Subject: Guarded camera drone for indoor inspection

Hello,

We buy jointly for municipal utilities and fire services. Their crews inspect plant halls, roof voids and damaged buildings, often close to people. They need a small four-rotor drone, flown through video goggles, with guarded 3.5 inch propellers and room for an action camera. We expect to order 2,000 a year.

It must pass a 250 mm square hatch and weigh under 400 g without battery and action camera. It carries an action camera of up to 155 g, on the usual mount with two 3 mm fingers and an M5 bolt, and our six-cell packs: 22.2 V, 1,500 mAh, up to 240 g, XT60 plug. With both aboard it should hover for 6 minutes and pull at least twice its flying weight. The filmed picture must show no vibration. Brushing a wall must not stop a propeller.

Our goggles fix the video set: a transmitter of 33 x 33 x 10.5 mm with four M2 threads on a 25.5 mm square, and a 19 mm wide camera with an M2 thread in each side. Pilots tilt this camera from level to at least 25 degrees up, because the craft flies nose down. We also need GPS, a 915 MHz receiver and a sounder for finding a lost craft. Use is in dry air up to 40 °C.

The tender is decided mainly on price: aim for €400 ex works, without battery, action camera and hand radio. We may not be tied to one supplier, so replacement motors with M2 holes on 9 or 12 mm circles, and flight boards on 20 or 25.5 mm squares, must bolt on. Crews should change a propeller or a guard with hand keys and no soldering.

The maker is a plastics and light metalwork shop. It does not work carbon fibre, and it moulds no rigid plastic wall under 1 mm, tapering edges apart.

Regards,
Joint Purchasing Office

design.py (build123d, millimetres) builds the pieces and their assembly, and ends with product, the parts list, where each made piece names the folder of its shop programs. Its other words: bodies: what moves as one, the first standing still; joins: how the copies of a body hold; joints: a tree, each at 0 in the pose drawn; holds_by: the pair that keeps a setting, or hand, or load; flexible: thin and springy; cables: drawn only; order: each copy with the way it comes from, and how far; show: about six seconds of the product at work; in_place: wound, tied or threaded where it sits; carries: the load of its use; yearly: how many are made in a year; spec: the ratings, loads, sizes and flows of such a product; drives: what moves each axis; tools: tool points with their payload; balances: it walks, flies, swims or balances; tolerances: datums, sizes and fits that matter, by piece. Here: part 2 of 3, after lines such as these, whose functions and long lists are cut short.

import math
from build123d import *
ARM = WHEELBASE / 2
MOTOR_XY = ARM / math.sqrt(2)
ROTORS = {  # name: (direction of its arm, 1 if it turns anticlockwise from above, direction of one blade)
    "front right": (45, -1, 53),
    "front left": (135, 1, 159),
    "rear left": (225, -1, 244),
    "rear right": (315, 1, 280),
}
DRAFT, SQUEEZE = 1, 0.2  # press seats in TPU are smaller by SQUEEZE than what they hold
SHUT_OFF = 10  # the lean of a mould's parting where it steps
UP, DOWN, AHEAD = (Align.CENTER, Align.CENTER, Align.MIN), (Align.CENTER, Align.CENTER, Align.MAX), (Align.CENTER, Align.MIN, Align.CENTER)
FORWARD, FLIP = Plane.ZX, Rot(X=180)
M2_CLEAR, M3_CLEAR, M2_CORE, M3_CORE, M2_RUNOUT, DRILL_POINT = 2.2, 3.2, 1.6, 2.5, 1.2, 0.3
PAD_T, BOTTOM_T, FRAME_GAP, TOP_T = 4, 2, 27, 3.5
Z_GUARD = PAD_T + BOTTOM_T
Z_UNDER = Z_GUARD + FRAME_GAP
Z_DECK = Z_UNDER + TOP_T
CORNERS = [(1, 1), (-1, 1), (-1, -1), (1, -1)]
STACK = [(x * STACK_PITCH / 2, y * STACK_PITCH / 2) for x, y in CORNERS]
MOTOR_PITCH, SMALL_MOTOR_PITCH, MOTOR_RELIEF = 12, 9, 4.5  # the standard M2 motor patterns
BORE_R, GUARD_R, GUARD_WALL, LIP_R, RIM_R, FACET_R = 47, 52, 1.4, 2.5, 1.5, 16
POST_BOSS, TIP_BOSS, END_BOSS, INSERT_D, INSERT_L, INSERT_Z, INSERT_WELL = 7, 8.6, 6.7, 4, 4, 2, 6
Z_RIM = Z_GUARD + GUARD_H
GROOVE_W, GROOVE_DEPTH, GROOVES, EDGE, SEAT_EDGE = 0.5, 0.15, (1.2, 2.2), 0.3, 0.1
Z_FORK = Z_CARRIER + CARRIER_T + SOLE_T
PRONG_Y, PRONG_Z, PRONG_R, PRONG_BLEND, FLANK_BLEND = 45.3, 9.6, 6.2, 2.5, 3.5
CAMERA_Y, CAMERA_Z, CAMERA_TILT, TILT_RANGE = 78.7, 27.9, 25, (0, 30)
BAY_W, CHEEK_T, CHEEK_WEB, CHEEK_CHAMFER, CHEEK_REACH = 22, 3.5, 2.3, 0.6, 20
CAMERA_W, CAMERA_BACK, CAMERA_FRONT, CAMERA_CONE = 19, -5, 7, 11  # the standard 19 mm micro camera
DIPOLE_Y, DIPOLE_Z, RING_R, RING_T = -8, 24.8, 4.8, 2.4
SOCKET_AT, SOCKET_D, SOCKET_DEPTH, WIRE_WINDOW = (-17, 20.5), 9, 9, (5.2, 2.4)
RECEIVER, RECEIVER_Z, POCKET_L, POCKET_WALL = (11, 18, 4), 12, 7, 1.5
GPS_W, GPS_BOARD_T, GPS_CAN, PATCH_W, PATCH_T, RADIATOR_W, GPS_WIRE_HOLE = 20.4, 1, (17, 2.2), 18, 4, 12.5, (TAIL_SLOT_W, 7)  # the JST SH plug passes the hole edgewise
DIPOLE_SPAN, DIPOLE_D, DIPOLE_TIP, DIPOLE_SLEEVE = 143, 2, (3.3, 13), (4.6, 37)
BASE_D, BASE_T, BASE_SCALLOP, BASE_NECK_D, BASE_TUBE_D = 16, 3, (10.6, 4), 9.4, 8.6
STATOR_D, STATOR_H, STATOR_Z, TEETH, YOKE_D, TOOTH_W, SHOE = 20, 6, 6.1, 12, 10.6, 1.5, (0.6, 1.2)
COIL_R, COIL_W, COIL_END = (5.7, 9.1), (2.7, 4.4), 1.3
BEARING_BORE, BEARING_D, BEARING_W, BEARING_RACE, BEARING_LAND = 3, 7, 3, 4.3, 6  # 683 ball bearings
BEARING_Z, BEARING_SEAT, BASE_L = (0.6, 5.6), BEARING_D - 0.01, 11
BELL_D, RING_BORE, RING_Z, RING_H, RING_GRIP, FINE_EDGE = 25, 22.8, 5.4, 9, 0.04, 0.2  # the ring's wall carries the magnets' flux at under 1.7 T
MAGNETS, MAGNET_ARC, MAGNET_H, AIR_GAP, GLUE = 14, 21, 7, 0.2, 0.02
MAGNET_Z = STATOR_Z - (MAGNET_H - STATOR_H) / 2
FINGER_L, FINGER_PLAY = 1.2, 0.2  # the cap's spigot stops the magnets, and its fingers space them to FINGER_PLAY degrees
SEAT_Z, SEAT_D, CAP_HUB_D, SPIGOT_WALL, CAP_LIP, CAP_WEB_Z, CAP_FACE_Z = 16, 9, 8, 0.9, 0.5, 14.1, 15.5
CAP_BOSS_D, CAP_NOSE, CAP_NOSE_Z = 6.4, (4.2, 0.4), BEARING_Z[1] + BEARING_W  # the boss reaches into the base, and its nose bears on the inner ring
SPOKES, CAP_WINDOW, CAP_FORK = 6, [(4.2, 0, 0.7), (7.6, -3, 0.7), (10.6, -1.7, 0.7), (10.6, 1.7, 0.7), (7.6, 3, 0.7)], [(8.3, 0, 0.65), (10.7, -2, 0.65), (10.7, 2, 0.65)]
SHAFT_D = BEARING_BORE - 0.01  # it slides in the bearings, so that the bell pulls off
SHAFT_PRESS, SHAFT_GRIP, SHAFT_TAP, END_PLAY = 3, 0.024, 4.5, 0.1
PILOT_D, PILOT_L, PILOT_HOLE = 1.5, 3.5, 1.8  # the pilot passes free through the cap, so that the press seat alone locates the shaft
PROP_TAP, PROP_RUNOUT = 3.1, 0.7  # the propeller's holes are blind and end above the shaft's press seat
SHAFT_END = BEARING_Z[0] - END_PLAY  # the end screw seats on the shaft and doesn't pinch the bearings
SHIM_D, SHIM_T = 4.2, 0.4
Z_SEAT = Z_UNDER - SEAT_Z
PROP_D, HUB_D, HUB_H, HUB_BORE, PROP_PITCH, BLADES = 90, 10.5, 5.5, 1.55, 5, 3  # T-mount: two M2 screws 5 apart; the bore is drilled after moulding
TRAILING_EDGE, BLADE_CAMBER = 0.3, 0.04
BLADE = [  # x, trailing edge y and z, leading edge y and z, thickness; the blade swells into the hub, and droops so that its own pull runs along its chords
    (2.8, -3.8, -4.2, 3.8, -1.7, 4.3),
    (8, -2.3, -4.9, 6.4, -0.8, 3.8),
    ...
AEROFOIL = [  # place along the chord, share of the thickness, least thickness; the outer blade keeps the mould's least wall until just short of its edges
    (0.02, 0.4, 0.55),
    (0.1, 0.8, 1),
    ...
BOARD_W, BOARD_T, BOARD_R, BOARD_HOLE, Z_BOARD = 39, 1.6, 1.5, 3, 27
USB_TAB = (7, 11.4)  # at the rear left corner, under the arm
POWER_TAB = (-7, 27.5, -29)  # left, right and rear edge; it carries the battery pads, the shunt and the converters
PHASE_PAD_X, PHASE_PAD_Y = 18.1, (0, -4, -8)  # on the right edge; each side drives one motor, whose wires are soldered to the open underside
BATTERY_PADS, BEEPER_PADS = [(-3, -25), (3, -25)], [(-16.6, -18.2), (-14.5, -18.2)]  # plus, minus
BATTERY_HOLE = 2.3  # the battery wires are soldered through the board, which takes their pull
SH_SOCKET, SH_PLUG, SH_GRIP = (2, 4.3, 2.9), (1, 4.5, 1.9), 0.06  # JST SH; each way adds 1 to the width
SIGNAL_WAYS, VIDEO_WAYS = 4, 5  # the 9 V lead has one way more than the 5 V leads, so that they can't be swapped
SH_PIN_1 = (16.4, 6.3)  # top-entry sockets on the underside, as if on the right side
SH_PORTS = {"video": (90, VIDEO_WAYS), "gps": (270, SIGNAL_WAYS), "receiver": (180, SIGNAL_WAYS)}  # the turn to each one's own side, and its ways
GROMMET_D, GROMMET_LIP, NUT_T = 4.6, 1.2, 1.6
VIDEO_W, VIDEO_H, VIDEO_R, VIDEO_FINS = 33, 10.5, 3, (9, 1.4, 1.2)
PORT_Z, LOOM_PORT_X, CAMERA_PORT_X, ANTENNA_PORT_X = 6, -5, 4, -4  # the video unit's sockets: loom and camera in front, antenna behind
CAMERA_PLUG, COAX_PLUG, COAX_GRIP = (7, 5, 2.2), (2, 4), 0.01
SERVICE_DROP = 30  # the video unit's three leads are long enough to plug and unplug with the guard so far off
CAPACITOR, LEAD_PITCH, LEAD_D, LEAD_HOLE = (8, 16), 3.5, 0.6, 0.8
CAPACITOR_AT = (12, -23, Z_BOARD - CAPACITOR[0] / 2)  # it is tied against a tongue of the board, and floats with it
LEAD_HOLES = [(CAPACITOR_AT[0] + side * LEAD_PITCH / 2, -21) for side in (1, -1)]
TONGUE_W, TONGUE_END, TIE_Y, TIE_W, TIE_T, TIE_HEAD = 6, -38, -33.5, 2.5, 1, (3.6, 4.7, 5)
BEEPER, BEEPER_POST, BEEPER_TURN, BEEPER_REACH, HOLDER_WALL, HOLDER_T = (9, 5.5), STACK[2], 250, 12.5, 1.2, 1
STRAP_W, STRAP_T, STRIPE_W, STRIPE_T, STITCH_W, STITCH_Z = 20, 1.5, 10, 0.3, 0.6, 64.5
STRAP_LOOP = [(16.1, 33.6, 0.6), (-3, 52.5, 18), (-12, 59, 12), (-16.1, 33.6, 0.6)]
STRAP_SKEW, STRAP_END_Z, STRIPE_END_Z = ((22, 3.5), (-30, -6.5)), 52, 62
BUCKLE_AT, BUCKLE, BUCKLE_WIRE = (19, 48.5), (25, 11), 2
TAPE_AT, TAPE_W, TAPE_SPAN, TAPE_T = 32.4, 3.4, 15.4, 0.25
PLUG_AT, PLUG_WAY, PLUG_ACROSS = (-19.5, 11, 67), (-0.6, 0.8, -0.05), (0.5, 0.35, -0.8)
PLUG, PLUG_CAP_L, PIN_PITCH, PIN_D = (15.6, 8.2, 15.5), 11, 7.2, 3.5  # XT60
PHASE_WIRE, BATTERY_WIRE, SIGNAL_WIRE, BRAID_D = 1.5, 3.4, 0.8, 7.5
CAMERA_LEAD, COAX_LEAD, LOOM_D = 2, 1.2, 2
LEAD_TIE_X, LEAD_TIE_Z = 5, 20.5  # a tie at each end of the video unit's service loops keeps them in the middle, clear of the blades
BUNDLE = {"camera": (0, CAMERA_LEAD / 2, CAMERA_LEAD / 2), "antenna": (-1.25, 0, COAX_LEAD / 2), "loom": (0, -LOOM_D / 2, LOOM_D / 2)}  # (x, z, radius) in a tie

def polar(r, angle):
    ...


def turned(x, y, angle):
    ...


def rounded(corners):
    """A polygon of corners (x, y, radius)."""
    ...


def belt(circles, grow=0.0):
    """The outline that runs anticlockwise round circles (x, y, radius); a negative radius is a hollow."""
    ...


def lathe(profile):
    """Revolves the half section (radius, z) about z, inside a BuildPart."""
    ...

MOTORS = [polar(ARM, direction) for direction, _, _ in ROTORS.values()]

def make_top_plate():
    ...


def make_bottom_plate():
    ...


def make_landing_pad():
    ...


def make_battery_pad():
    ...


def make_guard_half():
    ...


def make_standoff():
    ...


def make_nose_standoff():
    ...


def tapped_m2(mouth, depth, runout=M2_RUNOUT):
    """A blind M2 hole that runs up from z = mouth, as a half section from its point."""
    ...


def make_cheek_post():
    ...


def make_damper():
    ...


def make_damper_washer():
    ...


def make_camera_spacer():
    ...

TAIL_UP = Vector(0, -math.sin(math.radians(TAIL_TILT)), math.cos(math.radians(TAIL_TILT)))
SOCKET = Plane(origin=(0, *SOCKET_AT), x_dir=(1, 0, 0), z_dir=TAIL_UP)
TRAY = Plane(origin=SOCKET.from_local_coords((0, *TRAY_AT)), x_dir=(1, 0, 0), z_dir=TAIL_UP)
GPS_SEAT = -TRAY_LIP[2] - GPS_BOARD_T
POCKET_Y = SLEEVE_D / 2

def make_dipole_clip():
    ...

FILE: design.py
def make_gps_radiator():
    a, cut = RADIATOR_W / 2, 1.4
    with BuildPart() as radiator:
        with BuildSketch():
            Polygon((a, -a), (a, a - cut), (a - cut, a), (-a, a), (-a, cut - a), (cut - a, -a), align=None)
        extrude(amount=0.15)
        with Locations((0, 1.2)):
            Cone(1.7, 0.7, 0.8, align=UP)
    return radiator.part


def make_receiver():
    with BuildPart() as receiver:
        Box(*RECEIVER, align=AHEAD)
        fillet(receiver.edges().filter_by(Axis.Y), 0.8)
    return receiver.part


# Motor
BASE_HOLES = [polar(MOTOR_PITCH / 2, a) for a in range(0, 360, 90)]
PROP_HOLES = [(x * PROP_PITCH / 2, 0) for x in (1, -1)]
BASE_OUTSIDE = [(BASE_D / 2 - EDGE, 0), (BASE_D / 2, EDGE), (BASE_D / 2, BASE_T), (BASE_NECK_D / 2, BASE_T), (BASE_NECK_D / 2, STATOR_Z), (BASE_TUBE_D / 2, STATOR_Z), (BASE_TUBE_D / 2, BASE_L - FINE_EDGE), (BASE_TUBE_D / 2 - FINE_EDGE, BASE_L)]
BASE_INSIDE = [(BEARING_SEAT / 2 + FINE_EDGE, BASE_L), (BEARING_SEAT / 2, BASE_L - FINE_EDGE), (BEARING_SEAT / 2, BEARING_Z[1]), (BEARING_LAND / 2, BEARING_Z[1]), (BEARING_LAND / 2, BEARING_Z[0] + BEARING_W), (BEARING_SEAT / 2, BEARING_Z[0] + BEARING_W), (BEARING_SEAT / 2, EDGE), (BEARING_SEAT / 2 + EDGE, 0)]


def make_motor_base():
    with BuildPart() as base:
        lathe(BASE_OUTSIDE + BASE_INSIDE)
        with PolarLocations(BASE_SCALLOP[0], 4, 45):
            Cylinder(BASE_SCALLOP[1], 2 * BASE_T, mode=Mode.SUBTRACT)
        with Locations(*BASE_HOLES):
            Cylinder(1, 2 * BASE_T, mode=Mode.SUBTRACT)
    return base.part


def make_stator():
    with BuildPart() as stator:
        with BuildSketch():
            Circle(STATOR_D / 2)
            Circle(STATOR_D / 2 - SHOE[0], mode=Mode.SUBTRACT)
            with PolarLocations(STATOR_D / 2, TEETH, 180 / TEETH):
                Rectangle(3, SHOE[1], mode=Mode.SUBTRACT)
            with PolarLocations((STATOR_D + YOKE_D - 1.2) / 4, TEETH):
                Rectangle((STATOR_D - YOKE_D) / 2, TOOTH_W)
            Circle(YOKE_D / 2)
            Circle(BASE_TUBE_D / 2 + GLUE, mode=Mode.SUBTRACT)
        extrude(amount=STATOR_H)
    return stator.part


def make_winding():
    """A coil round each tooth, and the wires that link them."""
    with BuildPart() as coil:
        for r, wide in zip(COIL_R, COIL_W):
            with BuildSketch(Plane.YZ.offset(r)):
                SlotOverall(STATOR_H + 2 * COIL_END, wide, rotation=90)
        loft(ruled=True)
        Box(STATOR_D, TOOTH_W, STATOR_H, mode=Mode.SUBTRACT)
    with BuildPart() as winding:
        with Locations((0, 0, STATOR_H / 2)):
            with PolarLocations(0, TEETH):
                add(coil.part)
        lathe([(YOKE_D / 2 - 0.2, -1), (COIL_R[0] + 0.4, -1), (COIL_R[0] + 0.4, -0.2), (YOKE_D / 2 - 0.2, -0.2)])
    return winding.part


def make_bearing_inner():
    with BuildPart() as ring:
        Cylinder(BEARING_RACE / 2, BEARING_W, align=UP)
        Hole(BEARING_BORE / 2)
    return ring.part


def make_bearing_outer():
    r, race = BEARING_D / 2, BEARING_RACE / 2 + 0.05
    with BuildPart() as ring:
        lathe([(r, 0), (r, BEARING_W), (r - 0.7, BEARING_W), (r - 0.7, BEARING_W - 0.3), (race, BEARING_W - 0.3), (race, 0.3), (r - 0.7, 0.3), (r - 0.7, 0)])
    return ring.part


CAP_RIM_Z = RING_Z + RING_H
CAP_OUTSIDE = [(SEAT_D / 2, SEAT_Z), (SEAT_D / 2 + SEAT_Z - CAP_FACE_Z, CAP_FACE_Z), (BELL_D / 2 - 1.2, CAP_FACE_Z), (BELL_D / 2, CAP_RIM_Z + CAP_LIP), (BELL_D / 2, CAP_RIM_Z)]
SPIGOT_R, SPIGOT_Z, CAP_INSIDE_R = (RING_BORE + RING_GRIP) / 2, MAGNET_Z + MAGNET_H, RING_BORE / 2 - SPIGOT_WALL
CAP_HUB_Z = SPIGOT_Z - FINGER_L
CAP_SPIGOT = [(SPIGOT_R, CAP_RIM_Z), (SPIGOT_R, SPIGOT_Z), (SPIGOT_R - EDGE, CAP_HUB_Z)]
CAP_BOSS = [(CAP_BOSS_D / 2, CAP_NOSE_Z + CAP_NOSE[1] + EDGE), (CAP_BOSS_D / 2 - EDGE, CAP_NOSE_Z + CAP_NOSE[1]), (CAP_NOSE[0] / 2, CAP_NOSE_Z + CAP_NOSE[1]), (CAP_NOSE[0] / 2, CAP_NOSE_Z)]
SHAFT_SHOULDER, SHAFT_SEAT_R = CAP_NOSE_Z + SHAFT_PRESS, (SHAFT_D - SHAFT_GRIP) / 2
CAP_BORE = [(SHAFT_SEAT_R + SEAT_EDGE, CAP_NOSE_Z), (SHAFT_SEAT_R, CAP_NOSE_Z + EDGE), (SHAFT_SEAT_R, SHAFT_SHOULDER), (PILOT_HOLE / 2, SHAFT_SHOULDER)]


def cap_openings():
    with BuildSketch(mode=Mode.PRIVATE) as openings:
        with PolarLocations(0, SPOKES):
            add(rounded(CAP_WINDOW))
            add(rounded(CAP_FORK), rotation=180 / SPOKES)
    return openings.sketch


def magnet_pocket():
    """The gap between two fingers of the cap, run out on both sides of the spigot."""
    half = MAGNET_ARC / 2 + FINGER_PLAY
    return rounded([(*polar(r, side * half), 1.25) for r, side in ((CAP_INSIDE_R - 1.8, -1), (SPIGOT_R + 1.8, -1), (SPIGOT_R + 1.8, 1), (CAP_INSIDE_R - 1.8, 1))])


def make_bell_cap():
    inside = [(CAP_INSIDE_R, CAP_HUB_Z), (CAP_INSIDE_R, CAP_WEB_Z), (CAP_HUB_D / 2, CAP_WEB_Z), (CAP_HUB_D / 2, CAP_HUB_Z), (CAP_BOSS_D / 2, CAP_HUB_Z)]
    with BuildPart(mode=Mode.PRIVATE) as tapped:
        lathe([(0, 0), *tapped_m2(0, PROP_TAP, PROP_RUNOUT)])
    with BuildPart() as cap:
        lathe([(PILOT_HOLE / 2, SEAT_Z), *CAP_OUTSIDE, *CAP_SPIGOT, *inside, *CAP_BOSS, *CAP_BORE])
        with BuildSketch(Plane.XY.offset(CAP_WEB_Z - 0.1)):
            add(cap_openings())
        extrude(amount=SEAT_Z, mode=Mode.SUBTRACT)
        with BuildSketch(Plane.XY.offset(SPIGOT_Z)):
            with PolarLocations(0, MAGNETS):
                add(magnet_pocket())
        extrude(amount=-FINGER_L, mode=Mode.SUBTRACT)
        with Locations(*[Pos(x, y, SEAT_Z) * FLIP for x, y in PROP_HOLES]):
            add(tapped.part, mode=Mode.SUBTRACT)
    return cap.part


def make_flux_ring():
    with BuildPart() as ring:
        Cylinder(BELL_D / 2, RING_H, align=UP)
        Hole(RING_BORE / 2)
        chamfer(ring.edges().filter_by(GeomType.CIRCLE), FINE_EDGE)
    return ring.part


def make_magnet():
    inner, outer = STATOR_D / 2 + AIR_GAP, RING_BORE / 2 - GLUE
    with BuildPart() as magnet:
        with BuildSketch(Plane.XZ):
            with Locations((inner, 0)):
                Rectangle(outer - inner, MAGNET_H, align=(Align.MIN, Align.MIN))
        revolve(axis=Axis.Z, revolution_arc=MAGNET_ARC)
    return magnet.part


SHAFT_OUTSIDE = [
    (SHAFT_D / 2 - 0.15, SHAFT_END), (SHAFT_D / 2, SHAFT_END + EDGE), (SHAFT_D / 2, SHAFT_SHOULDER - EDGE), (SHAFT_D / 2 - EDGE, SHAFT_SHOULDER),
    (PILOT_D / 2, SHAFT_SHOULDER), (PILOT_D / 2, SEAT_Z + PILOT_L - EDGE), (PILOT_D / 2 - EDGE, SEAT_Z + PILOT_L),
]


def make_motor_shaft():
    with BuildPart() as shaft:
        lathe([*SHAFT_OUTSIDE, (0, SEAT_Z + PILOT_L), *tapped_m2(SHAFT_END, SHAFT_TAP)])
    return shaft.part


def make_shaft_washer():
    with BuildPart() as washer:
        Cylinder(SHIM_D / 2, SHIM_T, align=DOWN)
        Hole(M2_CLEAR / 2)
    return washer.part


# Propellers
def blade_section(row, hand, under_camber=False):
    """A cambered aerofoil, round at the nose and tapered to its trailing edge; or all that lies under its middle line, a little wider and spreading downward."""
    x, y0, z0, y1, z1, thick = row
    rise = BLADE_CAMBER * math.hypot(y1 - y0, z1 - z0)

    def point(s, lift=0.0):
        """s runs from the leading to the trailing edge."""
        return Vector(x, hand * (y1 + (y0 - y1) * s), z1 + (z0 - z1) * s + 4 * s * (1 - s) * rise + lift)

    if under_camber:
        top = [point(s) for s in (-0.1, 0.2, 0.5, 0.8, 1.1)]
        feet = [Vector(x, p.Y + side * (p.Z + 2 * HUB_H) * math.tan(math.radians(SHUT_OFF)), -2 * HUB_H) for p, side in ((top[-1], -hand), (top[0], hand))]
        return Wire([Edge.make_spline(top), *Wire.make_polygon([top[-1], *feet, top[0]], close=False).edges()])
    upper = [(s, max(share * thick, least) / 2) for s, share, least in AEROFOIL]
    stations = [*[(s, -lift) for s, lift in reversed(upper)], (0, 0), *upper]
    skin = Edge.make_spline([point(*station) for station in stations], parameters=[math.copysign(math.sqrt(s), lift) for s, lift in stations])
    return Wire([skin, Edge.make_line(skin @ 1, skin @ 0)])


def propeller(hand):
    lean = HUB_H * math.tan(math.radians(DRAFT))
    with BuildPart() as blade:
        add(Solid.make_loft([blade_section(row, hand) for row in BLADE]))
        Cylinder(PROP_D / 2, 4 * HUB_H, rotation=(0, 0, 180), mode=Mode.INTERSECT)
    with BuildPart() as prop:
        Cone(HUB_D / 2, HUB_D / 2 - lean, HUB_H, align=DOWN, rotation=(0, 0, 60))
        with PolarLocations(0, BLADES):
            add(blade.part)
        CounterSinkHole(HUB_BORE / 2, HUB_BORE / 2 + EDGE, counter_sink_angle=90)
        with Locations(*PROP_HOLES):
            Hole(M2_CLEAR / 2 - 0.05)
    return prop.part


def make_propeller_ccw():
    return propeller(1)


def make_propeller_cw():
    return propeller(-1)


# Electronics
def board_outline():
    half, (left, right, rear) = BOARD_W / 2, POWER_TAB
    out, front = half + USB_TAB[0], USB_TAB[1] - half
    inner, outer = (CAPACITOR_AT[0] + side * TONGUE_W / 2 for side in (-1, 1))
    tab = [(left, -half), (left, rear), (inner, rear), (inner, TONGUE_END), (outer, TONGUE_END), (outer, rear), (right, rear), (right, -half), (half, -half)]
    return [*[(x, y, 1) for x, y in tab], (half, half, BOARD_R), (-half, half, BOARD_R), (-half, front, 1), (-out, front, 1), (-out, -half, 1)]


def make_control_board():
    with BuildPart() as board:
        with BuildSketch():
            add(rounded(board_outline()))
        extrude(amount=BOARD_T)
        for places, d in ((STACK, BOARD_HOLE), (LEAD_HOLES, LEAD_HOLE), (BATTERY_PADS, BATTERY_HOLE)):
            with Locations(*places):
                Hole(d / 2)
    return board.part


def widened(size, ways):
    return size[0] + ways, *size[1:]


def sh_middle(ways):
    return SH_PIN_1[0] - (ways - 1) / 2, SH_PIN_1[1]


def sh_socket(ways):
    with BuildPart() as socket:
        Box(*widened(SH_SOCKET, ways), align=(Align.CENTER, Align.MAX, Align.MIN))
        with Locations((0, 0, SH_SOCKET[2] / 2)):
            Box(SH_PLUG[0] + ways, SH_PLUG[1] + 1.5, SH_PLUG[2] - SH_GRIP, mode=Mode.SUBTRACT)
    return socket.part


def sh_plug(ways):
    with BuildPart() as plug:
        with Locations((0, -(SH_PLUG[1] + 1.5) / 2, 0)):
            Box(*widened(SH_PLUG, ways), align=AHEAD)
        with Locations((0, 0.5, 0)):
            Box(SH_SOCKET[0] + ways, 1, SH_PLUG[2], align=AHEAD)
    return plug.part


def make_signal_socket():
    return sh_socket(SIGNAL_WAYS)


def make_signal_plug():
    return sh_plug(SIGNAL_WAYS)


def make_video_socket():
    return sh_socket(VIDEO_WAYS)


def make_video_plug():
    return sh_plug(VIDEO_WAYS)


def make_grommet():
    r, neck, top = GROMMET_D / 2, BOARD_HOLE / 2, Z_UNDER - NUT_T - Z_BOARD
    with BuildPart() as grommet:
        lathe([(1, -GROMMET_LIP), (r, -GROMMET_LIP, 0.4), (r, 0), (neck, 0), (neck, BOARD_T), (r, BOARD_T), (r, top, 0.4), (1, top)])
    return grommet.part


LOOM_PORT, CAMERA_PORT = [Pos(x, VIDEO_W / 2, PORT_Z) for x in (LOOM_PORT_X, CAMERA_PORT_X)]
ANTENNA_PORT = Pos(ANTENNA_PORT_X, -VIDEO_W / 2, PORT_Z) * Rot(Z=180)


def make_video_unit():
    count, wide, deep = VIDEO_FINS
    with BuildPart() as unit:
        with BuildSketch():
            RectangleRounded(VIDEO_W, VIDEO_W, VIDEO_R)
        extrude(amount=VIDEO_H)
        chamfer(unit.edges().group_by(Axis.Z)[-1], 0.4)
        with Locations((0, 0, VIDEO_H)):
            with GridLocations(2 * wide, 0, count, 1):
                Box(wide, VIDEO_W - 12, deep, align=DOWN, mode=Mode.SUBTRACT)
        with Locations(*STACK):
            Cylinder(1, 5, align=UP, mode=Mode.SUBTRACT)
        for port, (wide, length, high) in ((LOOM_PORT, widened(SH_PLUG, VIDEO_WAYS)), (CAMERA_PORT, CAMERA_PLUG)):
            with Locations(port):
                Box(wide, length + 1.5, high - SH_GRIP, mode=Mode.SUBTRACT)
        with Locations(ANTENNA_PORT * FORWARD.location):
            Cylinder((COAX_PLUG[0] - COAX_GRIP) / 2, COAX_PLUG[1], mode=Mode.SUBTRACT)
    return unit.part


def make_camera_plug():
    with BuildPart() as plug:
        with Locations((0, -(CAMERA_PLUG[1] + 1.5) / 2, 0)):
            Box(*CAMERA_PLUG, align=AHEAD)
    return plug.part


def make_antenna_plug():
    with BuildPart() as plug:
        with Locations(FORWARD):
            Cylinder(COAX_PLUG[0] / 2, COAX_PLUG[1])
    return plug.part


def cable_tie(loop, r, head_z):
    """Drawn tight round circles (x, z, radius), with its head against the side at x = r."""
    with BuildPart() as tie:
        with BuildSketch(Plane.XZ):
            add(belt(loop, TIE_T))
            add(belt(loop), mode=Mode.SUBTRACT)
        extrude(amount=TIE_W / 2, both=True)
        with Locations((r + TIE_HEAD[0] / 2 + 0.1, 0, head_z)):
            Box(*TIE_HEAD)
    return tie.part


def make_cable_tie():
    r, top = CAPACITOR[0] / 2, CAPACITOR[0] / 2 + BOARD_T
    return cable_tie([(0, 0, r), (TONGUE_W / 2, top, 0.02), (-TONGUE_W / 2, top, 0.02)], r, r / 2)


def make_lead_tie():
    return cable_tie(list(BUNDLE.values()), CAMERA_LEAD / 2, 0)


def make_capacitor():
    (d, length), rise = CAPACITOR, Z_BOARD + BOARD_T - CAPACITOR_AT[2]
    reach = LEAD_HOLES[0][1] - CAPACITOR_AT[1]
    with BuildPart() as capacitor:
        with Locations(FORWARD):
            Cylinder(d / 2, length, align=DOWN)
        fillet(capacitor.edges().filter_by(GeomType.CIRCLE), 0.6)
        for x in (LEAD_PITCH / 2, -LEAD_PITCH / 2):
            with BuildLine() as lead:
                FilletPolyline((x, -0.5, 0), (x, reach, 0), (x, reach, rise), radius=1)
            with BuildSketch(FORWARD.offset(-0.5).shift_origin((x, -0.5, 0))):
                Circle(LEAD_D / 2)
            sweep(path=lead.line)
    return capacitor.part


def make_beeper():
    with BuildPart() as beeper:
        Cylinder(BEEPER[0] / 2, BEEPER[1], align=DOWN)
        with Locations((0, 0, -BEEPER[1])):
            Cylinder(0.9, 1, align=UP, mode=Mode.SUBTRACT)
    return beeper.part


def make_beeper_holder():
    r = BEEPER[0] / 2
    with BuildPart() as holder:
        with BuildSketch():
            add(belt([(0, 0, GROMMET_D / 2), (BEEPER_REACH, 0, r)]))
        extrude(amount=-HOLDER_T)
        with Locations((BEEPER_REACH, 0)):
            Cone(r + HOLDER_WALL - 0.1, r + HOLDER_WALL, BEEPER[1], align=DOWN)
            Hole(r - SQUEEZE / 2)
        Hole(M2_CLEAR / 2)
    return holder.part


def make_plug():
    wide, thick, length = PLUG
    section = lambda inset: rounded([(inset - wide / 2, inset - thick / 2, 0.6), (wide / 2 - 2.6, inset - thick / 2, 0.6), (wide / 2 - inset, -1.6, 0.6), (wide / 2 - inset, 1.6, 0.6), (wide / 2 - 2.6, thick / 2 - inset, 0.6), (inset - wide / 2, thick / 2 - inset, 0.6)])
    with BuildPart() as plug:
        with BuildSketch():
            add(section(0))
        extrude(amount=length)
        with BuildSketch(Plane.XY.offset(length)):
            add(section(0.8))
        extrude(amount=-length / 2, mode=Mode.SUBTRACT)
        with Locations((0, thick / 2, 2), (0, -thick / 2, 2)):
            Box(wide / 2, 0.8, length / 3, align=UP, mode=Mode.SUBTRACT)
        with GridLocations(PIN_PITCH, 0, 2, 1):
            add(make_plug_pin(), mode=Mode.SUBTRACT)
    return plug.part


def make_plug_pin():
    r, tip = PIN_D / 2, PLUG[2] - 1
    with BuildPart() as pin:
        lathe([(0, 0), (r, 0), (r, 3), (r + 0.5, 3), (r + 0.5, 5), (r, 5), (r, tip - 0.5), (r - 0.5, tip), (0, tip)])
        with Locations((0, 0, PLUG[2] / 2 + 2)):
            Box(PIN_D, 0.4, PLUG[2], align=UP, mode=Mode.SUBTRACT)
            Box(0.4, PIN_D, PLUG[2], align=UP, mode=Mode.SUBTRACT)
    return pin.part


def make_plug_cap():
    with BuildPart() as cap:
        with BuildSketch():
            RectangleRounded(*PLUG[:2], 2.5)
        extrude(amount=-PLUG_CAP_L, taper=4)
        with Locations((0, 0, -PLUG_CAP_L)):
            with GridLocations(PIN_PITCH, 0, 2, 1):
                Cylinder(BATTERY_WIRE / 2 + 0.3, PLUG_CAP_L, align=UP, mode=Mode.SUBTRACT)
    return cap.part


# Strap and tape
def strap_layer(inside, outside, width, floor=None):
    """A layer of the loop between two offsets; floor gives where it ends at the front and at the rear."""
    (y0, x0), (y1, x1) = STRAP_SKEW
    with BuildPart(mode=Mode.PRIVATE) as layer:
        for z, skew in ((Z_UNDER - 3, 0), (Z_DECK + 1, 0), (STRAP_END_Z, 1), (3 * Z_UNDER, 1)):
            with BuildSketch(Plane.XY.offset(z)):
                Polygon(*[(skew * x + side * width / 2, y) for x, y, side in ((x1, y1, -1), (x1, y1, 1), (x0, y0, 1), (x0, y0, -1))], align=None)
        loft(ruled=True)
        with BuildSketch(Plane.YZ):
            add(belt(STRAP_LOOP, outside))
            add(belt(STRAP_LOOP, inside), mode=Mode.SUBTRACT)
            if floor:
                add(rounded([(y0, 0, 0), (y0, floor[0], 0), (0, floor[0], 0), (0, floor[1], 0), (y1, floor[1], 0), (y1, 0, 0)]), mode=Mode.SUBTRACT)
        extrude(amount=STRAP_W, both=True, mode=Mode.INTERSECT)
    return layer.part


BUCKLE_X = 2
BUCKLE_TOP = BUCKLE_AT[1] + BUCKLE[1] / 2


def make_strap():
    with BuildPart() as strap:
        add(strap_layer(0, STRAP_T, STRAP_W))
        add(strap_layer(STRAP_T / 2, 2 * STRAP_T, STRAP_W - 0.4, (BUCKLE_TOP, STRAP_END_Z)))
        with Locations(*[Plane.YZ.offset(BUCKLE_X).shift_origin((BUCKLE_X, BUCKLE_AT[0], BUCKLE_AT[1] + side * BUCKLE[1] / 2)) for side in (1, -1)]):
            Cylinder(BUCKLE_WIRE / 2 + STRAP_T, STRAP_W - 2.5)
            Cylinder(BUCKLE_WIRE / 2, 2 * STRAP_W, mode=Mode.SUBTRACT)
        with Locations((BUCKLE_X, BUCKLE_AT[0], Z_DECK)):  # the fold that is sewn round the buckle
            Box(STRAP_W - 3, 3 * STRAP_T, BUCKLE_AT[1] - BUCKLE[1] / 2 - BUCKLE_WIRE / 2 - Z_DECK - 0.2, align=UP)
    return strap.part


def make_strap_tape():
    with BuildPart() as tape:
        add(strap_layer(2 * STRAP_T, 2 * STRAP_T + STRIPE_T, STRIPE_W, (BUCKLE_TOP + 3, STRIPE_END_Z)))
        with BuildPart(mode=Mode.PRIVATE) as stitch:
            add(strap_layer(2 * STRAP_T + STRIPE_T / 3, 3 * STRAP_T, STRAP_W))
            with Locations((0, STRAP_SKEW[1][0], STITCH_Z)):
                Box(2 * STRAP_W, -STRAP_SKEW[1][0], STITCH_W, align=AHEAD, mode=Mode.INTERSECT)
        add(stitch.part, mode=Mode.SUBTRACT)
    return tape.part


def make_buckle():
    with BuildPart() as buckle:
        with BuildSketch(Plane.XZ, mode=Mode.PRIVATE) as path:
            RectangleRounded(*BUCKLE, 2)
        with BuildSketch(Plane.YZ.shift_origin((0, 0, BUCKLE[1] / 2))):
            Circle(BUCKLE_WIRE / 2)
        sweep(path=path.sketch.wire())
    return buckle.part


def make_lead_tape():
    wires = 1.5 * PHASE_WIRE + 0.3
    loop = [(TAPE_SPAN / 2, -0.1, 0.1), (TAPE_SPAN / 2, TOP_T - 0.1, 0.1), (-TAPE_SPAN / 2, TOP_T - 0.1, 0.1), (-TAPE_SPAN / 2, -0.1, 0.1), (-wires, -PHASE_WIRE - 0.1, 0.1), (wires, -PHASE_WIRE - 0.1, 0.1)]
    with BuildPart() as tape:
        with BuildSketch(Plane.YZ):
            add(belt(loop, TAPE_T))
            add(belt(loop), mode=Mode.SUBTRACT)
        extrude(amount=TAPE_W / 2, both=True)
    return tape.part

# Standard parts
def screw(d, length, head_d, head_h, key, button=True):
    tip = 0.12 * d
    with BuildPart() as bolt:
        with BuildSketch(Plane.XZ):
            with BuildLine():
                rim = 0.15 * head_h if button else 0.9 * head_h
                crown = (0.65 * key if button else 0.46 * head_d, head_h)
                Polyline(crown, (0, head_h), (0, -length), (d / 2 - tip, -length), (d / 2, tip - length), (d / 2, 0), (head_d / 2, 0), (head_d / 2, rim))
                RadiusArc((head_d / 2, rim), crown, -0.55 * head_d)
            make_face()
        revolve(axis=Axis.Z)
        with BuildSketch(Plane.XY.offset(head_h)):
            RegularPolygon(key / 2, 6, major_radius=False)
        extrude(amount=-0.6 * head_h, mode=Mode.SUBTRACT)
    return bolt.part


def m2_button(length):
    return screw(2, length, 3.5, 1.2, 1.3)


def m3_button(length):
    return screw(3, length, 5.7, 1.65, 2)


def nut(d, flats, height, collar=0):
    with BuildPart() as body:
        with BuildSketch():
            RegularPolygon(flats / 2, 6, major_radius=False)
        extrude(amount=height)
        if collar:
            Cone(0.5 * flats, 0.42 * flats, height + collar, align=UP)
        Hole(d / 2)
    return body.part


def make_insert():
    with BuildPart() as insert:
        Cylinder(INSERT_D / 2, INSERT_L, align=DOWN)
        Hole(1.5)
    return insert.part


# Where things sit
CAGE = Pos(0, CAMERA_Y, CAMERA_Z)
CAMERA = CAGE * Rot(X=CAMERA_TILT)
TAIL = Pos(0, -MOTOR_XY, Z_RIM)
GPS = TAIL * TRAY.location * Pos(0, 0, GPS_SEAT)
STATORS = [Pos(x, y, Z_UNDER) * FLIP for x, y in MOTORS]
SPINNERS = [Pos(x, y) * Rot(Z=blade) for (x, y), (_, _, blade) in zip(MOTORS, ROTORS.values())]
BELLS = [place * Pos(Z=Z_UNDER) * FLIP for place in SPINNERS]
CLIP_SCREWS = [(x + side * MOTOR_PITCH / 2, y) for x, y in MOTORS[2:] for side in (1, -1)]
MOTOR_SCREWS = [(x + dx, y + dy) for x, y in MOTORS for dx, dy in BASE_HOLES if y > 0 or abs(dy) > 1]
Z_STACK = Z_BOARD - GROMMET_LIP
HOLDER = Pos(*BEEPER_POST, Z_STACK) * Rot(Z=BEEPER_TURN)
VIDEO = Pos(Z=Z_GUARD)
FRAME_TIE, VIDEO_TIE = [Rot(Z=a) * Pos(LEAD_TIE_X, 0, LEAD_TIE_Z) for a in (180, 0)]
SOCKETS = [Rot(Z=turn) * Pos(*sh_middle(ways), Z_BOARD - SH_SOCKET[1]) * Rot(X=-90) * Pos(Z=-SH_SOCKET[2] / 2) for turn, ways in SH_PORTS.values()]
MOUTHS = [place * Pos(Z=SH_SOCKET[2] / 2) for place in SOCKETS]
PLUG_Z = Vector(PLUG_WAY).normalized()
BATTERY_PLUG = Plane(origin=PLUG_AT, x_dir=Vector(PLUG_ACROSS) - PLUG_Z * PLUG_Z.dot(Vector(PLUG_ACROSS)), z_dir=PLUG_Z).location


def at(place, *point):
    return (place * Pos(*point)).position


def cable(d, finish, points, first=None, last=None, shift=(0, 0), body="frame"):
    """A cable through points, shifted sideways and upward from them; body carries its first point."""
    points = [Vector(p) for p in points]
    ways = []
    for a, p, b in zip(points, points[1:], points[2:]):
        way = (b - p).normalized() * (p - a).length + (p - a).normalized() * (b - p).length
        ways.append(Vector(way.X, way.Y, 0 if p.Z in (a.Z, b.Z) else way.Z).normalized())
    ways = [Vector(first or points[1] - points[0]).normalized(), *ways, Vector(last or points[-1] - points[-2]).normalized()]
    through, side = [], ways[0].cross(Vector(0, 0, 1)).normalized()
    for k, (point, way) in enumerate(zip(points, ways)):
        side = (side - way * side.dot(way)).normalized()
        through.append([body if k == 0 else "frame", [round(v, 2) for v in point + side * shift[0] + side.cross(way) * shift[1]], [round(v, 3) for v in way]])
    return {"d": d, "finish": finish, "through": through}


def loom(points, first, last):
    """Supply, ground and a serial pair."""
    return [cable(SIGNAL_WIRE, f"{colour} rubber", points, first, last, (x * SIGNAL_WIRE / 2, y * SIGNAL_WIRE / 2)) for colour, (x, y) in zip(("red", "black", "yellow", "white"), CORNERS)]


def tied(tie, lead, way):
    """Where a lead enters and leaves a tie."""
    x, z, _ = BUNDLE[lead]
    return [at(tie, x, 0, z) + Vector(way) * (side * TIE_W / 2) for side in (-1, 1)]


def phase_wire(direction, k):
    """From the winding, along the underside of the arm, and round the board's edge to its pad underneath."""
    across, under, lying = (k - 1) * (PHASE_WIRE + 0.1), Z_UNDER - PHASE_WIRE / 2 - 0.05, Z_BOARD - PHASE_WIRE / 2
    arm = [(*turned(d, -across, direction), z) for d, z in ((ARM - COIL_R[1] + 1.2, Z_UNDER - STATOR_Z + COIL_END + 0.5), (ARM - 20, under), (TAPE_AT - TAPE_W / 2, under))]
    x, y = BOARD_W / 2 + 2 * PHASE_WIRE - across, PHASE_PAD_Y[k]
    edge = [(*turned(u, v, direction + 45), z) for u, v, z in ((x - 0.2, -16, 30), (x - 0.8, y / 4 - 8.6, lying + 0.1 * k), (PHASE_PAD_X, y, lying))]
    return cable(PHASE_WIRE, "black rubber", arm + edge, (*polar(-1, direction), 0.6), (*turned(-0.7, 0.7, direction + 45), 0))


def battery_wire(k):
    (x, y), side, top = BATTERY_PADS[k], (-1, 1)[k], Z_BOARD + BOARD_T
    beside = [Vector(1, 0, 0)] * 3 + [Vector(0.95, 0.3, -0.1), Vector(0.7, 0.55, -0.45), Vector(0.6, 0.6, -0.7)]
    rise = [(x, y, top), (x + 4 + side, y - 4, Z_UNDER - 0.6), *[Vector(p) + way * (side * BATTERY_WIRE / 2) for p, way in zip(LEAD, beside)]]
    return cable(BATTERY_WIRE, ("red rubber", "black rubber")[k], rise + [at(BATTERY_PLUG, side * PIN_PITCH / 2, 0, z) for z in (1 - PLUG_CAP_L, -5, 0)], (0.4, -0.7, 1), PLUG_Z)


LEAD = [(8, -32, 37), (10, -34.5, 43.5), (10.5, -32, 50.5), (9, -20, 58), (2.5, -10.5, 62.5), (-5.5, -5.3, 64.3)]
VIDEO_PLUG, GPS_PLUG, RECEIVER_PLUG = [at(place, 0, 1.5, 0) for place in MOUTHS]
RECEIVER_END = at(TAIL, 0, POCKET_Y + RECEIVER[1], RECEIVER_Z)


def copies(name, count, first=1):
    return [f"{name}-{k}" for k in range(first, first + count)]


def thread(d, pitch, start, end, male=False):
    return {"male": male, "d": d, "pitch": pitch, "from": list(start), "to": list(end)}


LOCKED = "with thread-locking patch"
NYLON_PATCH = "with nylon patch"  # DIN 267-28: it locks by friction alone, and is safe in polycarbonate


def m2_screw(length):
    return {"bought": f"button head socket screw M2x{length} {LOCKED}", "material": "stainless steel 304", "finish": "stainless steel", "threads": [thread(2, 0.4, (0, 0, 0), (0, 0, -length), True)]}


def put(names, way, travel):
    return {"put": [names] if isinstance(names, str) else names, "from": list(way), "travel": travel}


ABOVE, BELOW, RIGHT, LEFT, FRONT, BEHIND = (0, 0, 1), (0, 0, -1), (1, 0, 0), (-1, 0, 0), (0, 1, 0), (0, -1, 0)
PROPS = ["Propeller CW-1", "Propeller CCW-1", "Propeller CW-2", "Propeller CCW-2"]
BOARD_SOCKETS, BOARD_PLUGS = ["Video socket-1", *copies("Signal socket", 2)], ["Video plug-1", *copies("Signal plug", 2)]


def magnets(k):
    return copies("Magnet", MAGNETS, MAGNETS * (k - 1) + 1)


def motor_steps(k):
    """The bell is balanced with putty in two planes, to 0.02 g mm, before it goes on."""
    bell = [{"put": [f"Bell cap-{k}"]}, put(f"Motor shaft-{k}", ABOVE, 14), put(f"Flux ring-{k}", ABOVE, 20), put(magnets(k), ABOVE, 20)]
    return {"group": f"motor {k}", "steps": [
        {"put": [f"Motor base-{k}"]},
        put([f"Bearing outer-{2 * k - 1}", f"Bearing inner-{2 * k - 1}"], ABOVE, 8),
        put([f"Bearing outer-{2 * k}", f"Bearing inner-{2 * k}"], BELOW, 8),
        put([f"Stator-{k}", f"Winding-{k}"], BELOW, 10),
        {"group": f"bell {k}", "steps": bell},
        put(f"@bell {k}", BELOW, 16),
        put(f"Shaft washer-{k}", ABOVE, 5),
        put(f"Shaft screw-{k}", ABOVE, 8),
    ]}


CARBON = {"material": "phenolic laminate", "finish": "#26272a plastic"}
TURQUOISE = {"material": "TPU", "finish": "#10e6f0 plastic"}  # these are moulded
ANODISED = {"material": "aluminium 7075-T6", "finish": "black anodised"}
STATOR = "wound stator 2006, 12 teeth, 2500 rpm/V, 25 V 21 A, for a brushless motor"
FLIGHT_CAMERA, GPS_MODULE = "HD flight camera, 19 mm, coaxial lead", "GPS module with 18 mm patch, 5 V 50 mA"
STRAP, XT60 = "hook-and-loop battery strap 20 x 220 with buckle and reflective tape", "XT60H battery plug, 60 A"
TORQUE_RATED, TORQUE_PEAK, TOP_RPM = 0.05, 0.08, 2500 * 22.2  # 21.4 A at 2500 rpm/V give 0.08 N m

product = {
    "name": "3.5 inch FPV cinewhoop quadcopter",
    "yearly": 2000,
    "balances": True,
    "pieces": {
        "Top plate": {"folder": "top_plate", **CARBON},
        "Bottom plate": {"folder": "bottom_plate", **CARBON},
        "Carrier": {"folder": "carrier", **CARBON},
        "Guard half": {"folder": "guard_half", "material": "PC", "finish": "#46474c translucent plastic"},
        "Standoff": {"folder": "standoff", **ANODISED},
        "Nose standoff": {"folder": "nose_standoff", **ANODISED},
        "Landing pad": {"folder": "landing_pad", "material": "foam", "finish": "#2e2e31 foam"},
        "Battery pad": {"folder": "battery_pad", "material": "rubber", "finish": "black rubber"},
        "Damper": {"folder": "damper", "material": "silicone", "finish": "black rubber"},
        "Damper washer": {"folder": "damper_washer", **TURQUOISE},
        "Fork": {"folder": "fork", **TURQUOISE},
        "Right cheek": {"folder": "right_cheek", "material": "aluminium 7075-T6", "finish": "dark grey anodised"},
        "Left cheek": {"folder": "left_cheek", "material": "aluminium 7075-T6", "finish": "dark grey anodised"},
        "Cheek post": {"folder": "cheek_post", **ANODISED},
        "Camera spacer": {"folder": "camera_spacer", **TURQUOISE},
        "Tail mount": {"folder": "tail_mount", **TURQUOISE},
        "Dipole clip": {"folder": "dipole_clip", **TURQUOISE},
        "Beeper holder": {"folder": "beeper_holder", **TURQUOISE},
        "Motor base": {"folder": "motor_base", **ANODISED},
        "Bell cap": {"folder": "bell_cap", **ANODISED},
        "Flux ring": {"folder": "flux_ring", "material": "mild steel S235", "finish": "blackened steel"},
        "Motor shaft": {"folder": "motor_shaft", "material": "stainless steel 420", "finish": "stainless steel"},
        "Propeller CW": {"folder": "propeller_cw", "material": "PC", "finish": "#232327 clear"},
        "Propeller CCW": {"folder": "propeller_ccw", "material": "PC", "finish": "#232327 clear"},
        "Control board": {"folder": "control_board", "material": "FR4", "finish": "black plastic"},
        "Stator": {"bought": STATOR, "material": "silicon steel", "finish": "#4d6b35 paint", "grams": 5.5},
        "Winding": {"bought": STATOR, "material": "copper", "finish": "copper", "grams": 3.5},
        "Magnet": {"bought": f"arc magnet N52SH {RING_BORE} x {STATOR_D + 2 * AIR_GAP} x {MAGNET_H}, {MAGNET_ARC} degrees", "material": "neodymium", "finish": "nickel", "grams": 0.245},
        "Bearing outer": {"bought": "BEARING 683"},
        "Bearing inner": {"bought": "BEARING 683"},
        "Shaft washer": {"bought": "brass shim washer 2.2 x 4.2 x 0.4", "material": "brass", "finish": "brass"},
        "Shaft screw": m2_screw(4),
        "Motor screw": m2_screw(6),
        "Clip screw": m2_screw(8),
        "Cage screw": m2_screw(6),
        "Camera screw": m2_screw(6),
        "Video screw": m2_screw(6),
        "Board screw": m2_screw(14),
        "Propeller screw": {"bought": f"ISO4762 M2x8 {NYLON_PATCH}", "finish": "stainless steel"},
        "Top screw": {"bought": f"ISO7380 M3x8 {LOCKED}", "finish": "stainless steel"},
        "Bottom screw": {"bought": f"ISO7380 M3x8 {LOCKED}", "finish": "stainless steel"},
        "Guard screw": {"bought": f"ISO7380 M3x8 {NYLON_PATCH}", "finish": "blackened steel"},
        "Damper screw": {"bought": "ISO7380 M3x25", "finish": "stainless steel"},  # a slack tether through the hollow damper; its nut draws the washer's stem against the fork
        "Fork screw": {"bought": f"ISO7380 M3x6 {LOCKED}", "finish": "blackened steel"},
        "Fork insert": {"bought": "INSERT M3x4"},
        "Damper nut": {"bought": "ISO10511 M3"},
        "Fork nut": {"bought": "ISO4035 M5"},
        "Board nut": {"bought": "ISO4032 M2"},
        "Board lock nut": {"bought": "ISO10511 M2"},
        "Guard insert": {"bought": "INSERT M3x4"},
        "Grommet": {"bought": "M2 flight board grommet for a 3 mm hole", "material": "silicone", "finish": "black rubber"},
        "Camera": {"bought": FLIGHT_CAMERA, "material": "aluminium", "finish": "black plastic", "grams": 8.5, "threads": [thread(2, 0.4, (x * CAMERA_W / 2, 0, 0), (x * (CAMERA_W / 2 - 3), 0, 0)) for x in (1, -1)]},
        "Camera lens": {"bought": FLIGHT_CAMERA, "material": "glass", "finish": "clear", "grams": 0.3},
        "Video unit": {"bought": "HD video transmitter 5.8 GHz, 6 to 25 V 9 W, 25.5 mm pattern", "material": "aluminium", "finish": "dark grey anodised", "grams": 17.6, "threads": [thread(2, 0.4, (x, y, 0), (x, y, 5)) for x, y in STACK]},
        "Video antenna": {"bought": "capped 5.8 GHz antenna, circular polarised", "material": "ABS", "finish": "black plastic", "grams": 2.5},
        "GPS board": {"bought": GPS_MODULE, "material": "FR4", "finish": "#123a78 plastic", "grams": 2},
        "GPS patch": {"bought": GPS_MODULE, "material": "ceramic", "finish": "#a5664a plastic", "grams": 5},
        "GPS radiator": {"bought": GPS_MODULE, "material": "silver", "finish": "white paint", "grams": 0.1},
        "Receiver": {"bought": "915 MHz radio receiver, 5 V 100 mA, in clear sleeve", "material": "FR4", "finish": "grey plastic", "grams": 1},
        "Dipole": {"bought": "915 MHz T dipole antenna", "material": "PVC", "finish": "black plastic", "grams": 3.4},
        "Beeper": {"bought": "active buzzer 9 x 5.5, 5 V 30 mA", "material": "PBT", "finish": "black plastic", "grams": 0.8},
        "Capacitor": {"bought": "low-ESR electrolytic capacitor 470 uF 35 V, 8 x 16", "material": "aluminium", "finish": "black plastic", "grams": 1.4},
        "Cable tie": {"bought": "cable tie 2.5 x 100, nylon, 80 N", "material": "pa66", "finish": "black plastic", "grams": 0.2, "flexible": True},
        "Lead tie": {"bought": "cable tie 2.5 x 80, nylon, 80 N", "material": "pa66", "finish": "black plastic", "grams": 0.1},
        "Signal socket": {"bought": f"JST SH socket, {SIGNAL_WAYS} ways, top entry", "material": "PA6", "finish": "white plastic", "grams": 0.1},
        "Signal plug": {"bought": f"JST SH plug, {SIGNAL_WAYS} ways", "material": "PA6", "finish": "white plastic", "grams": 0.05},
        "Video socket": {"bought": f"JST SH socket, {VIDEO_WAYS} ways, top entry", "material": "PA6", "finish": "white plastic", "grams": 0.12},
        "Video plug": {"bought": f"JST SH plug, {VIDEO_WAYS} ways", "material": "PA6", "finish": "white plastic", "grams": 0.06},
        "Camera plug": {"bought": "keyed micro-coaxial plug of the camera's lead", "material": "PA6", "finish": "black plastic", "grams": 0.1},
        "Antenna plug": {"bought": "U.FL plug of the antenna's lead", "material": "brass", "finish": "gold", "grams": 0.05},
        "Battery plug": {"bought": XT60, "material": "PA6", "finish": "#ffc800 plastic", "grams": 1.5},
        "Plug pin": {"bought": XT60, "material": "brass", "finish": "gold", "grams": 0.4},
        "Plug cap": {"bought": XT60, "material": "PA6", "finish": "#555c66 plastic", "grams": 0.8},
        "Strap": {"bought": STRAP, "material": "fabric", "finish": "black fabric", "grams": 4},
        "Strap tape": {"bought": STRAP, "material": "fabric", "finish": "#b9bfcb fabric", "grams": 0.3},
        "Buckle": {"bought": STRAP, "material": "stainless steel 304", "finish": "chrome", "grams": 1.7},
        "Lead tape": {"bought": "acetate cloth tape", "material": "fabric", "finish": "black fabric", "grams": 0.05},
    },
    "bodies": {
        "frame": [],
        **{f"{name} rotor": [f"Bell cap-{k}", f"Flux ring-{k}", f"Motor shaft-{k}", *magnets(k), *copies("Bearing inner", 2, 2 * k - 1), f"Shaft washer-{k}", f"Shaft screw-{k}", PROPS[k - 1], *copies("Propeller screw", 2, 2 * k - 1)] for k, name in enumerate(ROTORS, 1)},
        "camera": ["Camera-1", "Camera lens-1", *copies("Camera screw", 2)],
    },
    "joins": [
        *[join for k in range(1, 5) for join in (
            [f"Stator-{k}", f"Motor base-{k}", "glue"],
            [f"Motor shaft-{k}", f"Bell cap-{k}", "press"],
            [f"Flux ring-{k}", f"Bell cap-{k}", "press"],
            [f"Lead tape-{k}", "Top plate-1", "glue"],  # by the tape's own adhesive
            *[[ring, f"Motor base-{k}", "press"] for ring in copies("Bearing outer", 2, 2 * k - 1)],  # pressed in wet with retaining compound (Loctite 648), which keeps the ring from creeping in its warm seat
            *[[magnet, f"Flux ring-{k}", "glue"] for magnet in magnets(k)],
        )],
        *[join for k in (1, 2) for join in ([f"Guard insert-{k}", f"Guard half-{k}", "press"], [f"Fork insert-{k}", "Fork-1", "press"])],  # knurled and melted in
        *[[socket, "Control board-1", "solder"] for socket in BOARD_SOCKETS],  # all solder, on the board and at the wires, is lead-free SAC305
        *[[plug, socket, "press"] for plug, socket in zip(BOARD_PLUGS, BOARD_SOCKETS)],
        *[[part, "Tail mount-1", "press"] for part in ("Video antenna-1", "Dipole-1", "Receiver-1", *copies("Standoff", 2, 3))],
        *[[plug, "Video unit-1", "press"] for plug in ("Video plug-2", "Camera plug-1", "Antenna plug-1")],
        ["GPS board-1", "Tail mount-1", "snap"],
        ["Landing pad-1", "Bottom plate-1", "glue"],
        ["Battery pad-1", "Top plate-1", "glue"],
        ["Fork nut-1", "Fork-1", "press"],
        ["Beeper-1", "Beeper holder-1", "press"],
        ["Capacitor-1", "Control board-1", "solder"],
        *[["Cable tie-1", part, "tie"] for part in ("Capacitor-1", "Control board-1")],
    ],
    "joints": [
        *[{"name": name, "type": "hinge", "on": "frame", "moves": f"{name} rotor", "at": [x, y, Z_SEAT], "axis": [0, 0, sense]} for (name, (_, sense, _)), (x, y) in zip(ROTORS.items(), MOTORS)],
        {"name": "camera tilt", "type": "hinge", "on": "frame", "moves": "camera", "at": [0, CAMERA_Y, CAMERA_Z], "axis": [1, 0, 0], "range": [a - CAMERA_TILT for a in TILT_RANGE], "holds_by": ["Camera spacer-1", "Camera-1"]},
    ],
    "drives": [{"joint": name, "by": [f"Stator-{k}", f"Flux ring-{k}"], "rated": TORQUE_RATED, "peak": TORQUE_PEAK, "speed": TOP_RPM * 6, "brake": False} for k, name in enumerate(ROTORS, 1)],  # speed without a propeller; with it, 75% at most
    "carries": [{"on": ["Battery pad-1"], "newtons": 2.4}, {"on": ["Fork-1"], "newtons": 1.5}],
    "tools": [{"on": "Fork-1", "at": [0, PRONG_Y, Z_FORK + PRONG_Z], "payload_kg": 0.155}],  # the action camera tilts on its own M5 bolt in the fork; neither is fitted
    # Battery rail: the pilot's 6S pack on the XT60 plug, 22.2 V (25.2 V full), by two 14 AWG wires to the board, with 470 uF and a surge diode across them. The diode clamps at 42 V; transistors and converters bear 60 V.
    # It takes about 10 A in the hover. A shunt in the minus lead measures the pack's current: the controller holds it to the plug's 60 A, counts the charge, and sounds the beeper when the pack is low.
    # Motors: one 35 A three-phase bridge each, on its own edge of the board; three 22 AWG wires, 21.4 A peak, soldered to its open underside. They have no encoder or brake: the driver reads back EMF and brakes electrically. The controller lowers their current little by little once the bridges pass 100 degrees C, and doesn't switch them off for heat.
    # 9 V rail: converter on the board, 1.5 A: gate drivers, and the video unit by the five-way front socket. The camera and the video antenna plug into the video unit; all three leads lie in a service loop on top of it, between two ties.
    # 5 V rail: converter on the board, 0.6 A: GPS by the rear socket, receiver by the left one (the dipole by a coaxial lead), beeper by two pads. 3.3 V rail: regulator, 0.2 A: controllers, gyro, barometer.
    # Stop: the radio's arm switch and the failsafe turn the bridges off; pulling the plug isolates the craft. It has no fuse, main switch or stop button.
    "cables": [
        *[phase_wire(direction, k) for direction, _, _ in ROTORS.values() for k in range(3)],
        battery_wire(0),
        battery_wire(1),
        cable(BRAID_D, "#b4c818 fabric", LEAD[2:], (0, 1, 1)),
        cable(BRAID_D + 0.4, "black rubber", LEAD[:3], (0, -1, 1), (0, 1, 1)),
        cable(CAMERA_LEAD, "black rubber", [at(CAMERA, 0, CAMERA_BACK, -2), (0, 66, 21.5), (0, MOTOR_XY, 19), (0, 46, 19.5), (-2, 20, 22.4), (-4.4, 9, 21.8), *tied(FRAME_TIE, "camera", BEHIND), (-6.1, -7.5, 22), (-6.1, -13, 22.5), (-1.8, -16.4, 22.5), (3, -14.5, 22), (4.6, -9, 21.7), *tied(VIDEO_TIE, "camera", FRONT), (8, 13, 22.3), (8.7, 18.5, 22.3), (8, 22.7, 20.8), (6.4, 24.3, 17.2), (4.7, 22.6, 13.5), at(VIDEO * CAMERA_PORT, 0, 1.75, 0)], at(CAMERA, 0, -1, 0) - CAMERA.position, BEHIND, body="camera"),
        cable(COAX_LEAD, "black rubber", [at(TAIL * SOCKET.location, 0, 0, 1 - SOCKET_DEPTH), at(TAIL * SOCKET.location, 0, 0, -12), at(TAIL, 0, -3, 5.6), at(TAIL, 0, 6, 5.2), (-1, -36, 22), (-2.5, -22, 20.8), *tied(FRAME_TIE, "antenna", FRONT), (-3.4, 7, 20.2), (-3.8, 13, 20.1), (-2.7, 15.8, 20.1), (0, 17, 20.1), (2.8, 15.8, 20.1), (4, 13, 20.1), *tied(VIDEO_TIE, "antenna", BEHIND), (0.5, -13, 20.3), (-0.8, -19, 19.7), (-2, -22, 18.5), (-3, -23, 15.8), (-3.7, -21.7, 13.1), at(VIDEO * ANTENNA_PORT, 0, COAX_PLUG[1] / 2, 0)], -TAIL_UP, FRONT),
        cable(COAX_LEAD, "black rubber", [at(TAIL, 0, DIPOLE_Y + 2.7, DIPOLE_Z), (0, -50, 39.8), (-1, -41.5, 34.8), RECEIVER_END + Vector(-2, -3, RECEIVER[2] / 2 + 0.6)], FRONT, FRONT),
        *loom([at(VIDEO * LOOM_PORT, 0, 1.5, 0), (-4.6, 20.7, 13), (-3.6, 21.6, 15.1), (-2.3, 20.7, 17.2), (-0.8, 18, 18), (4, 8, 18.2), *tied(VIDEO_TIE, "loom", BEHIND), (3.8, -11, 18), (2.2, -14.5, 18), (-1, -15.8, 18), (-4.2, -14.5, 18), (-5.6, -11, 18), *tied(FRAME_TIE, "loom", FRONT), (-6.2, 11, 18), VIDEO_PLUG], FRONT, ABOVE),
        *loom([at(GPS, 0, 5.7, 0), at(GPS, 0, 5.7, -3), at(TAIL, 0, -14, 2.6), at(TAIL, 0, 6, 2.6), (2.5, -34, 18.6), (4.5, -20, 18.2), GPS_PLUG], -TAIL_UP, ABOVE),
        *loom([RECEIVER_END + Vector(-RECEIVER[0] / 2, -3, 0), (-9, -32, 26), (-9, -25, 22), (-8.6, -13, 21), (-11.5, -6.5, 18.2), RECEIVER_PLUG], LEFT, ABOVE),
        *[cable(SIGNAL_WIRE, colour, [at(HOLDER, BEEPER_REACH, side, SIGNAL_WIRE / 2), (x, y, Z_BOARD - SIGNAL_WIRE / 2)]) for colour, side, (x, y) in zip(("red rubber", "black rubber"), (-1, 1), BEEPER_PADS)],
    ],
    "order": [
        {"put": ["Top plate-1"]},
        *[step for k, screws in enumerate(((4, 1), (4, 5), (2, 9), (2, 11)), 1) for step in (motor_steps(k), put(f"@motor {k}", BELOW, 25), put(copies("Motor screw", *screws), ABOVE, 10))],
        {"group": "camera cage", "steps": [
            {"put": ["Right cheek-1"]},
            put("Camera spacer-1", LEFT, 6),
            put(copies("Cheek post", 2), LEFT, 25),
            put(copies("Cage screw", 2), RIGHT, 10),
            put(["Camera-1", "Camera lens-1"], LEFT, 30),
            put("Camera screw-1", RIGHT, 10),
            {"group": "left side", "steps": [{"put": ["Left cheek-1"]}, put("Camera spacer-2", RIGHT, 6)]},
            put("@left side", LEFT, 20),
            put([*copies("Cage screw", 2, 3), "Camera screw-2"], LEFT, 10),
            put(copies("Nose standoff", 2), BELOW, 20),
        ]},
        put("@camera cage", BELOW, 35),
        put(copies("Top screw", 2, 5), ABOVE, 12),
        *[step for k in (1, 2) for step in (put(f"Standoff-{k}", BELOW, 30), put(f"Top screw-{k}", ABOVE, 12))],
        {"group": "tail", "steps": [
            {"put": ["Tail mount-1"]},
            put(copies("Standoff", 2, 3), BELOW, 20),
            put("Receiver-1", FRONT, 12),
            put(["GPS board-1", "GPS patch-1", "GPS radiator-1"], TAIL_UP, 12),
        ]},
        put("@tail", BELOW, 35),
        put(copies("Top screw", 2, 3), ABOVE, 12),
        {"group": "camera mount", "steps": [
            {"put": ["Carrier-1"]},
            put(copies("Damper", 3), BELOW, 10),
            {"group": "fork", "steps": [{"put": ["Fork-1"]}, put("Fork nut-1", RIGHT, 20), put(copies("Fork insert", 2), BELOW, 6)]},
            put("@fork", ABOVE, 10),
            put(copies("Fork screw", 2), BELOW, 10),
        ]},
        put("@camera mount", ABOVE, 15),
        put(copies("Damper screw", 3), ABOVE, 30),
        put(copies("Damper washer", 3), BELOW, 20),
        put(copies("Damper nut", 3), BELOW, 15),
        put(copies("Board screw", 4), ABOVE, 18),
        put(copies("Board nut", 4), BELOW, 14),
        put("Battery pad-1", ABOVE, 5),
        {"put": ["Strap-1", "Strap tape-1", "Buckle-1"], "in_place": "threaded"},
        {"group": "board", "steps": [  # with the battery lead soldered on; its plug goes up through the rear window
            {"put": ["Control board-1"]},
            put(BOARD_SOCKETS, BELOW, 5),
            put("Capacitor-1", BELOW, 10),
            {"put": ["Cable tie-1"], "in_place": "tied"},
            put(copies("Grommet", 4), ABOVE, 8),
        ]},
        put("@board", BELOW, 25),
        {"group": "beeper", "steps": [{"put": ["Beeper holder-1"]}, put("Beeper-1", BELOW, 8)]},
        put("@beeper", BELOW, 15),
        put(copies("Board lock nut", 4), BELOW, 12),
        put(BOARD_PLUGS, BELOW, 6),
        {"put": copies("Lead tape", 4), "in_place": "wound"},
        put(["Battery plug-1", "Plug cap-1", *copies("Plug pin", 2)], PLUG_Z, 20),
        put("Dipole-1", RIGHT, DIPOLE_SPAN),
        put("Dipole clip-1", LEFT, 30),
        put("Dipole clip-2", RIGHT, 30),
        put(copies("Clip screw", 4), ABOVE, 12),
        put("Video antenna-1", TAIL_UP, 12),
        {"put": copies("Lead tie", 2), "in_place": "tied"},
        put(PROPS, BELOW, 10),
        put(copies("Propeller screw", 8), BELOW, 12),
        {"group": "guard", "steps": [
            {"put": ["Bottom plate-1"]},
            put("Video unit-1", ABOVE, 5),
            put(copies("Video screw", 4), BELOW, 10),
            put(copies("Guard half", 2), ABOVE, 15),
            put(copies("Guard insert", 2), ABOVE, 12),
            put(copies("Guard screw", 2), BELOW, 12),
            put(["Video plug-2", "Camera plug-1"], FRONT, 4),
            put("Antenna plug-1", BEHIND, 4),
        ]},
        put("@guard", BELOW, SERVICE_DROP),
        put(copies("Bottom screw", 6), BELOW, 12),
        put("Landing pad-1", BELOW, 5),
    ],
    "show": [
        {"move": {"camera tilt": TILT_RANGE[0] - CAMERA_TILT}, "seconds": 0.6},
        {"move": {"camera tilt": TILT_RANGE[1] - CAMERA_TILT}, "seconds": 1},
        {"move": {name: 360 for name in ROTORS}, "seconds": 1.4},
        {"move": {name: 2520 for name in ROTORS}, "seconds": 3, "steady": True},
    ],
    "tolerances": {  # the ring's press fit on the cap's spigot
        "Bell cap": {"features": [{"at": [SPIGOT_R, 0, (SPIGOT_Z + CAP_RIM_Z) / 2], "size": "js7"}]},
        "Flux ring": {"features": [{"at": [RING_BORE / 2, 0, RING_H / 2], "size": "JS7"}]},
    },
    "spec": {"grams": 335, "volts": 22.2, "size": [2 * (MOTOR_XY + GUARD_R), 2 * (MOTOR_XY + GUARD_R), None]},
}

if __name__ == "__main__":
    guard, plain_standoff, nose_standoff, damper, washer = make_guard_half(), make_standoff(), make_nose_standoff(), make_damper(), make_damper_washer()
    post, spacer, clip, tape, grommet, insert = make_cheek_post(), make_camera_spacer(), make_dipole_clip(), make_lead_tape(), make_grommet(), make_insert()
    base, stator, winding, outer, inner = make_motor_base(), make_stator(), make_winding(), make_bearing_outer(), make_bearing_inner()
    cap, ring, magnet, shaft, shim = make_bell_cap(), make_flux_ring(), make_magnet(), make_motor_shaft(), make_shaft_washer()
    cw, ccw, pin, socket, plug = make_propeller_cw(), make_propeller_ccw(), make_plug_pin(), make_signal_socket(), make_signal_plug()
    video_plug, lead_tie = make_video_plug(), make_lead_tie()
    m2, m3 = {n: m2_button(n) for n in (4, 6, 8, 14)}, {n: m3_button(n) for n in (6, 8, 25)}
    prop_screw, m2_nut, m2_lock_nut, m3_lock_nut = screw(2, 8, 3.8, 2, 1.5, button=False), nut(2, 4, NUT_T), nut(2, 4, NUT_T, 0.6), nut(3, 5.5, 2.4, 1.6)
    web = BAY_W / 2 + CHEEK_WEB
    assembly = Compound(children=[
        Pos(Z=Z_UNDER) * make_top_plate(),  # Top plate-1
        Pos(Z=PAD_T) * make_bottom_plate(),  # Bottom plate-1
        Location() * make_landing_pad(),  # Landing pad-1
        Pos(Z=Z_DECK) * make_battery_pad(),  # Battery pad-1
        *[Pos(Z=Z_GUARD) * Rot(Z=a) * guard for a in (0, 180)],  # Guard half
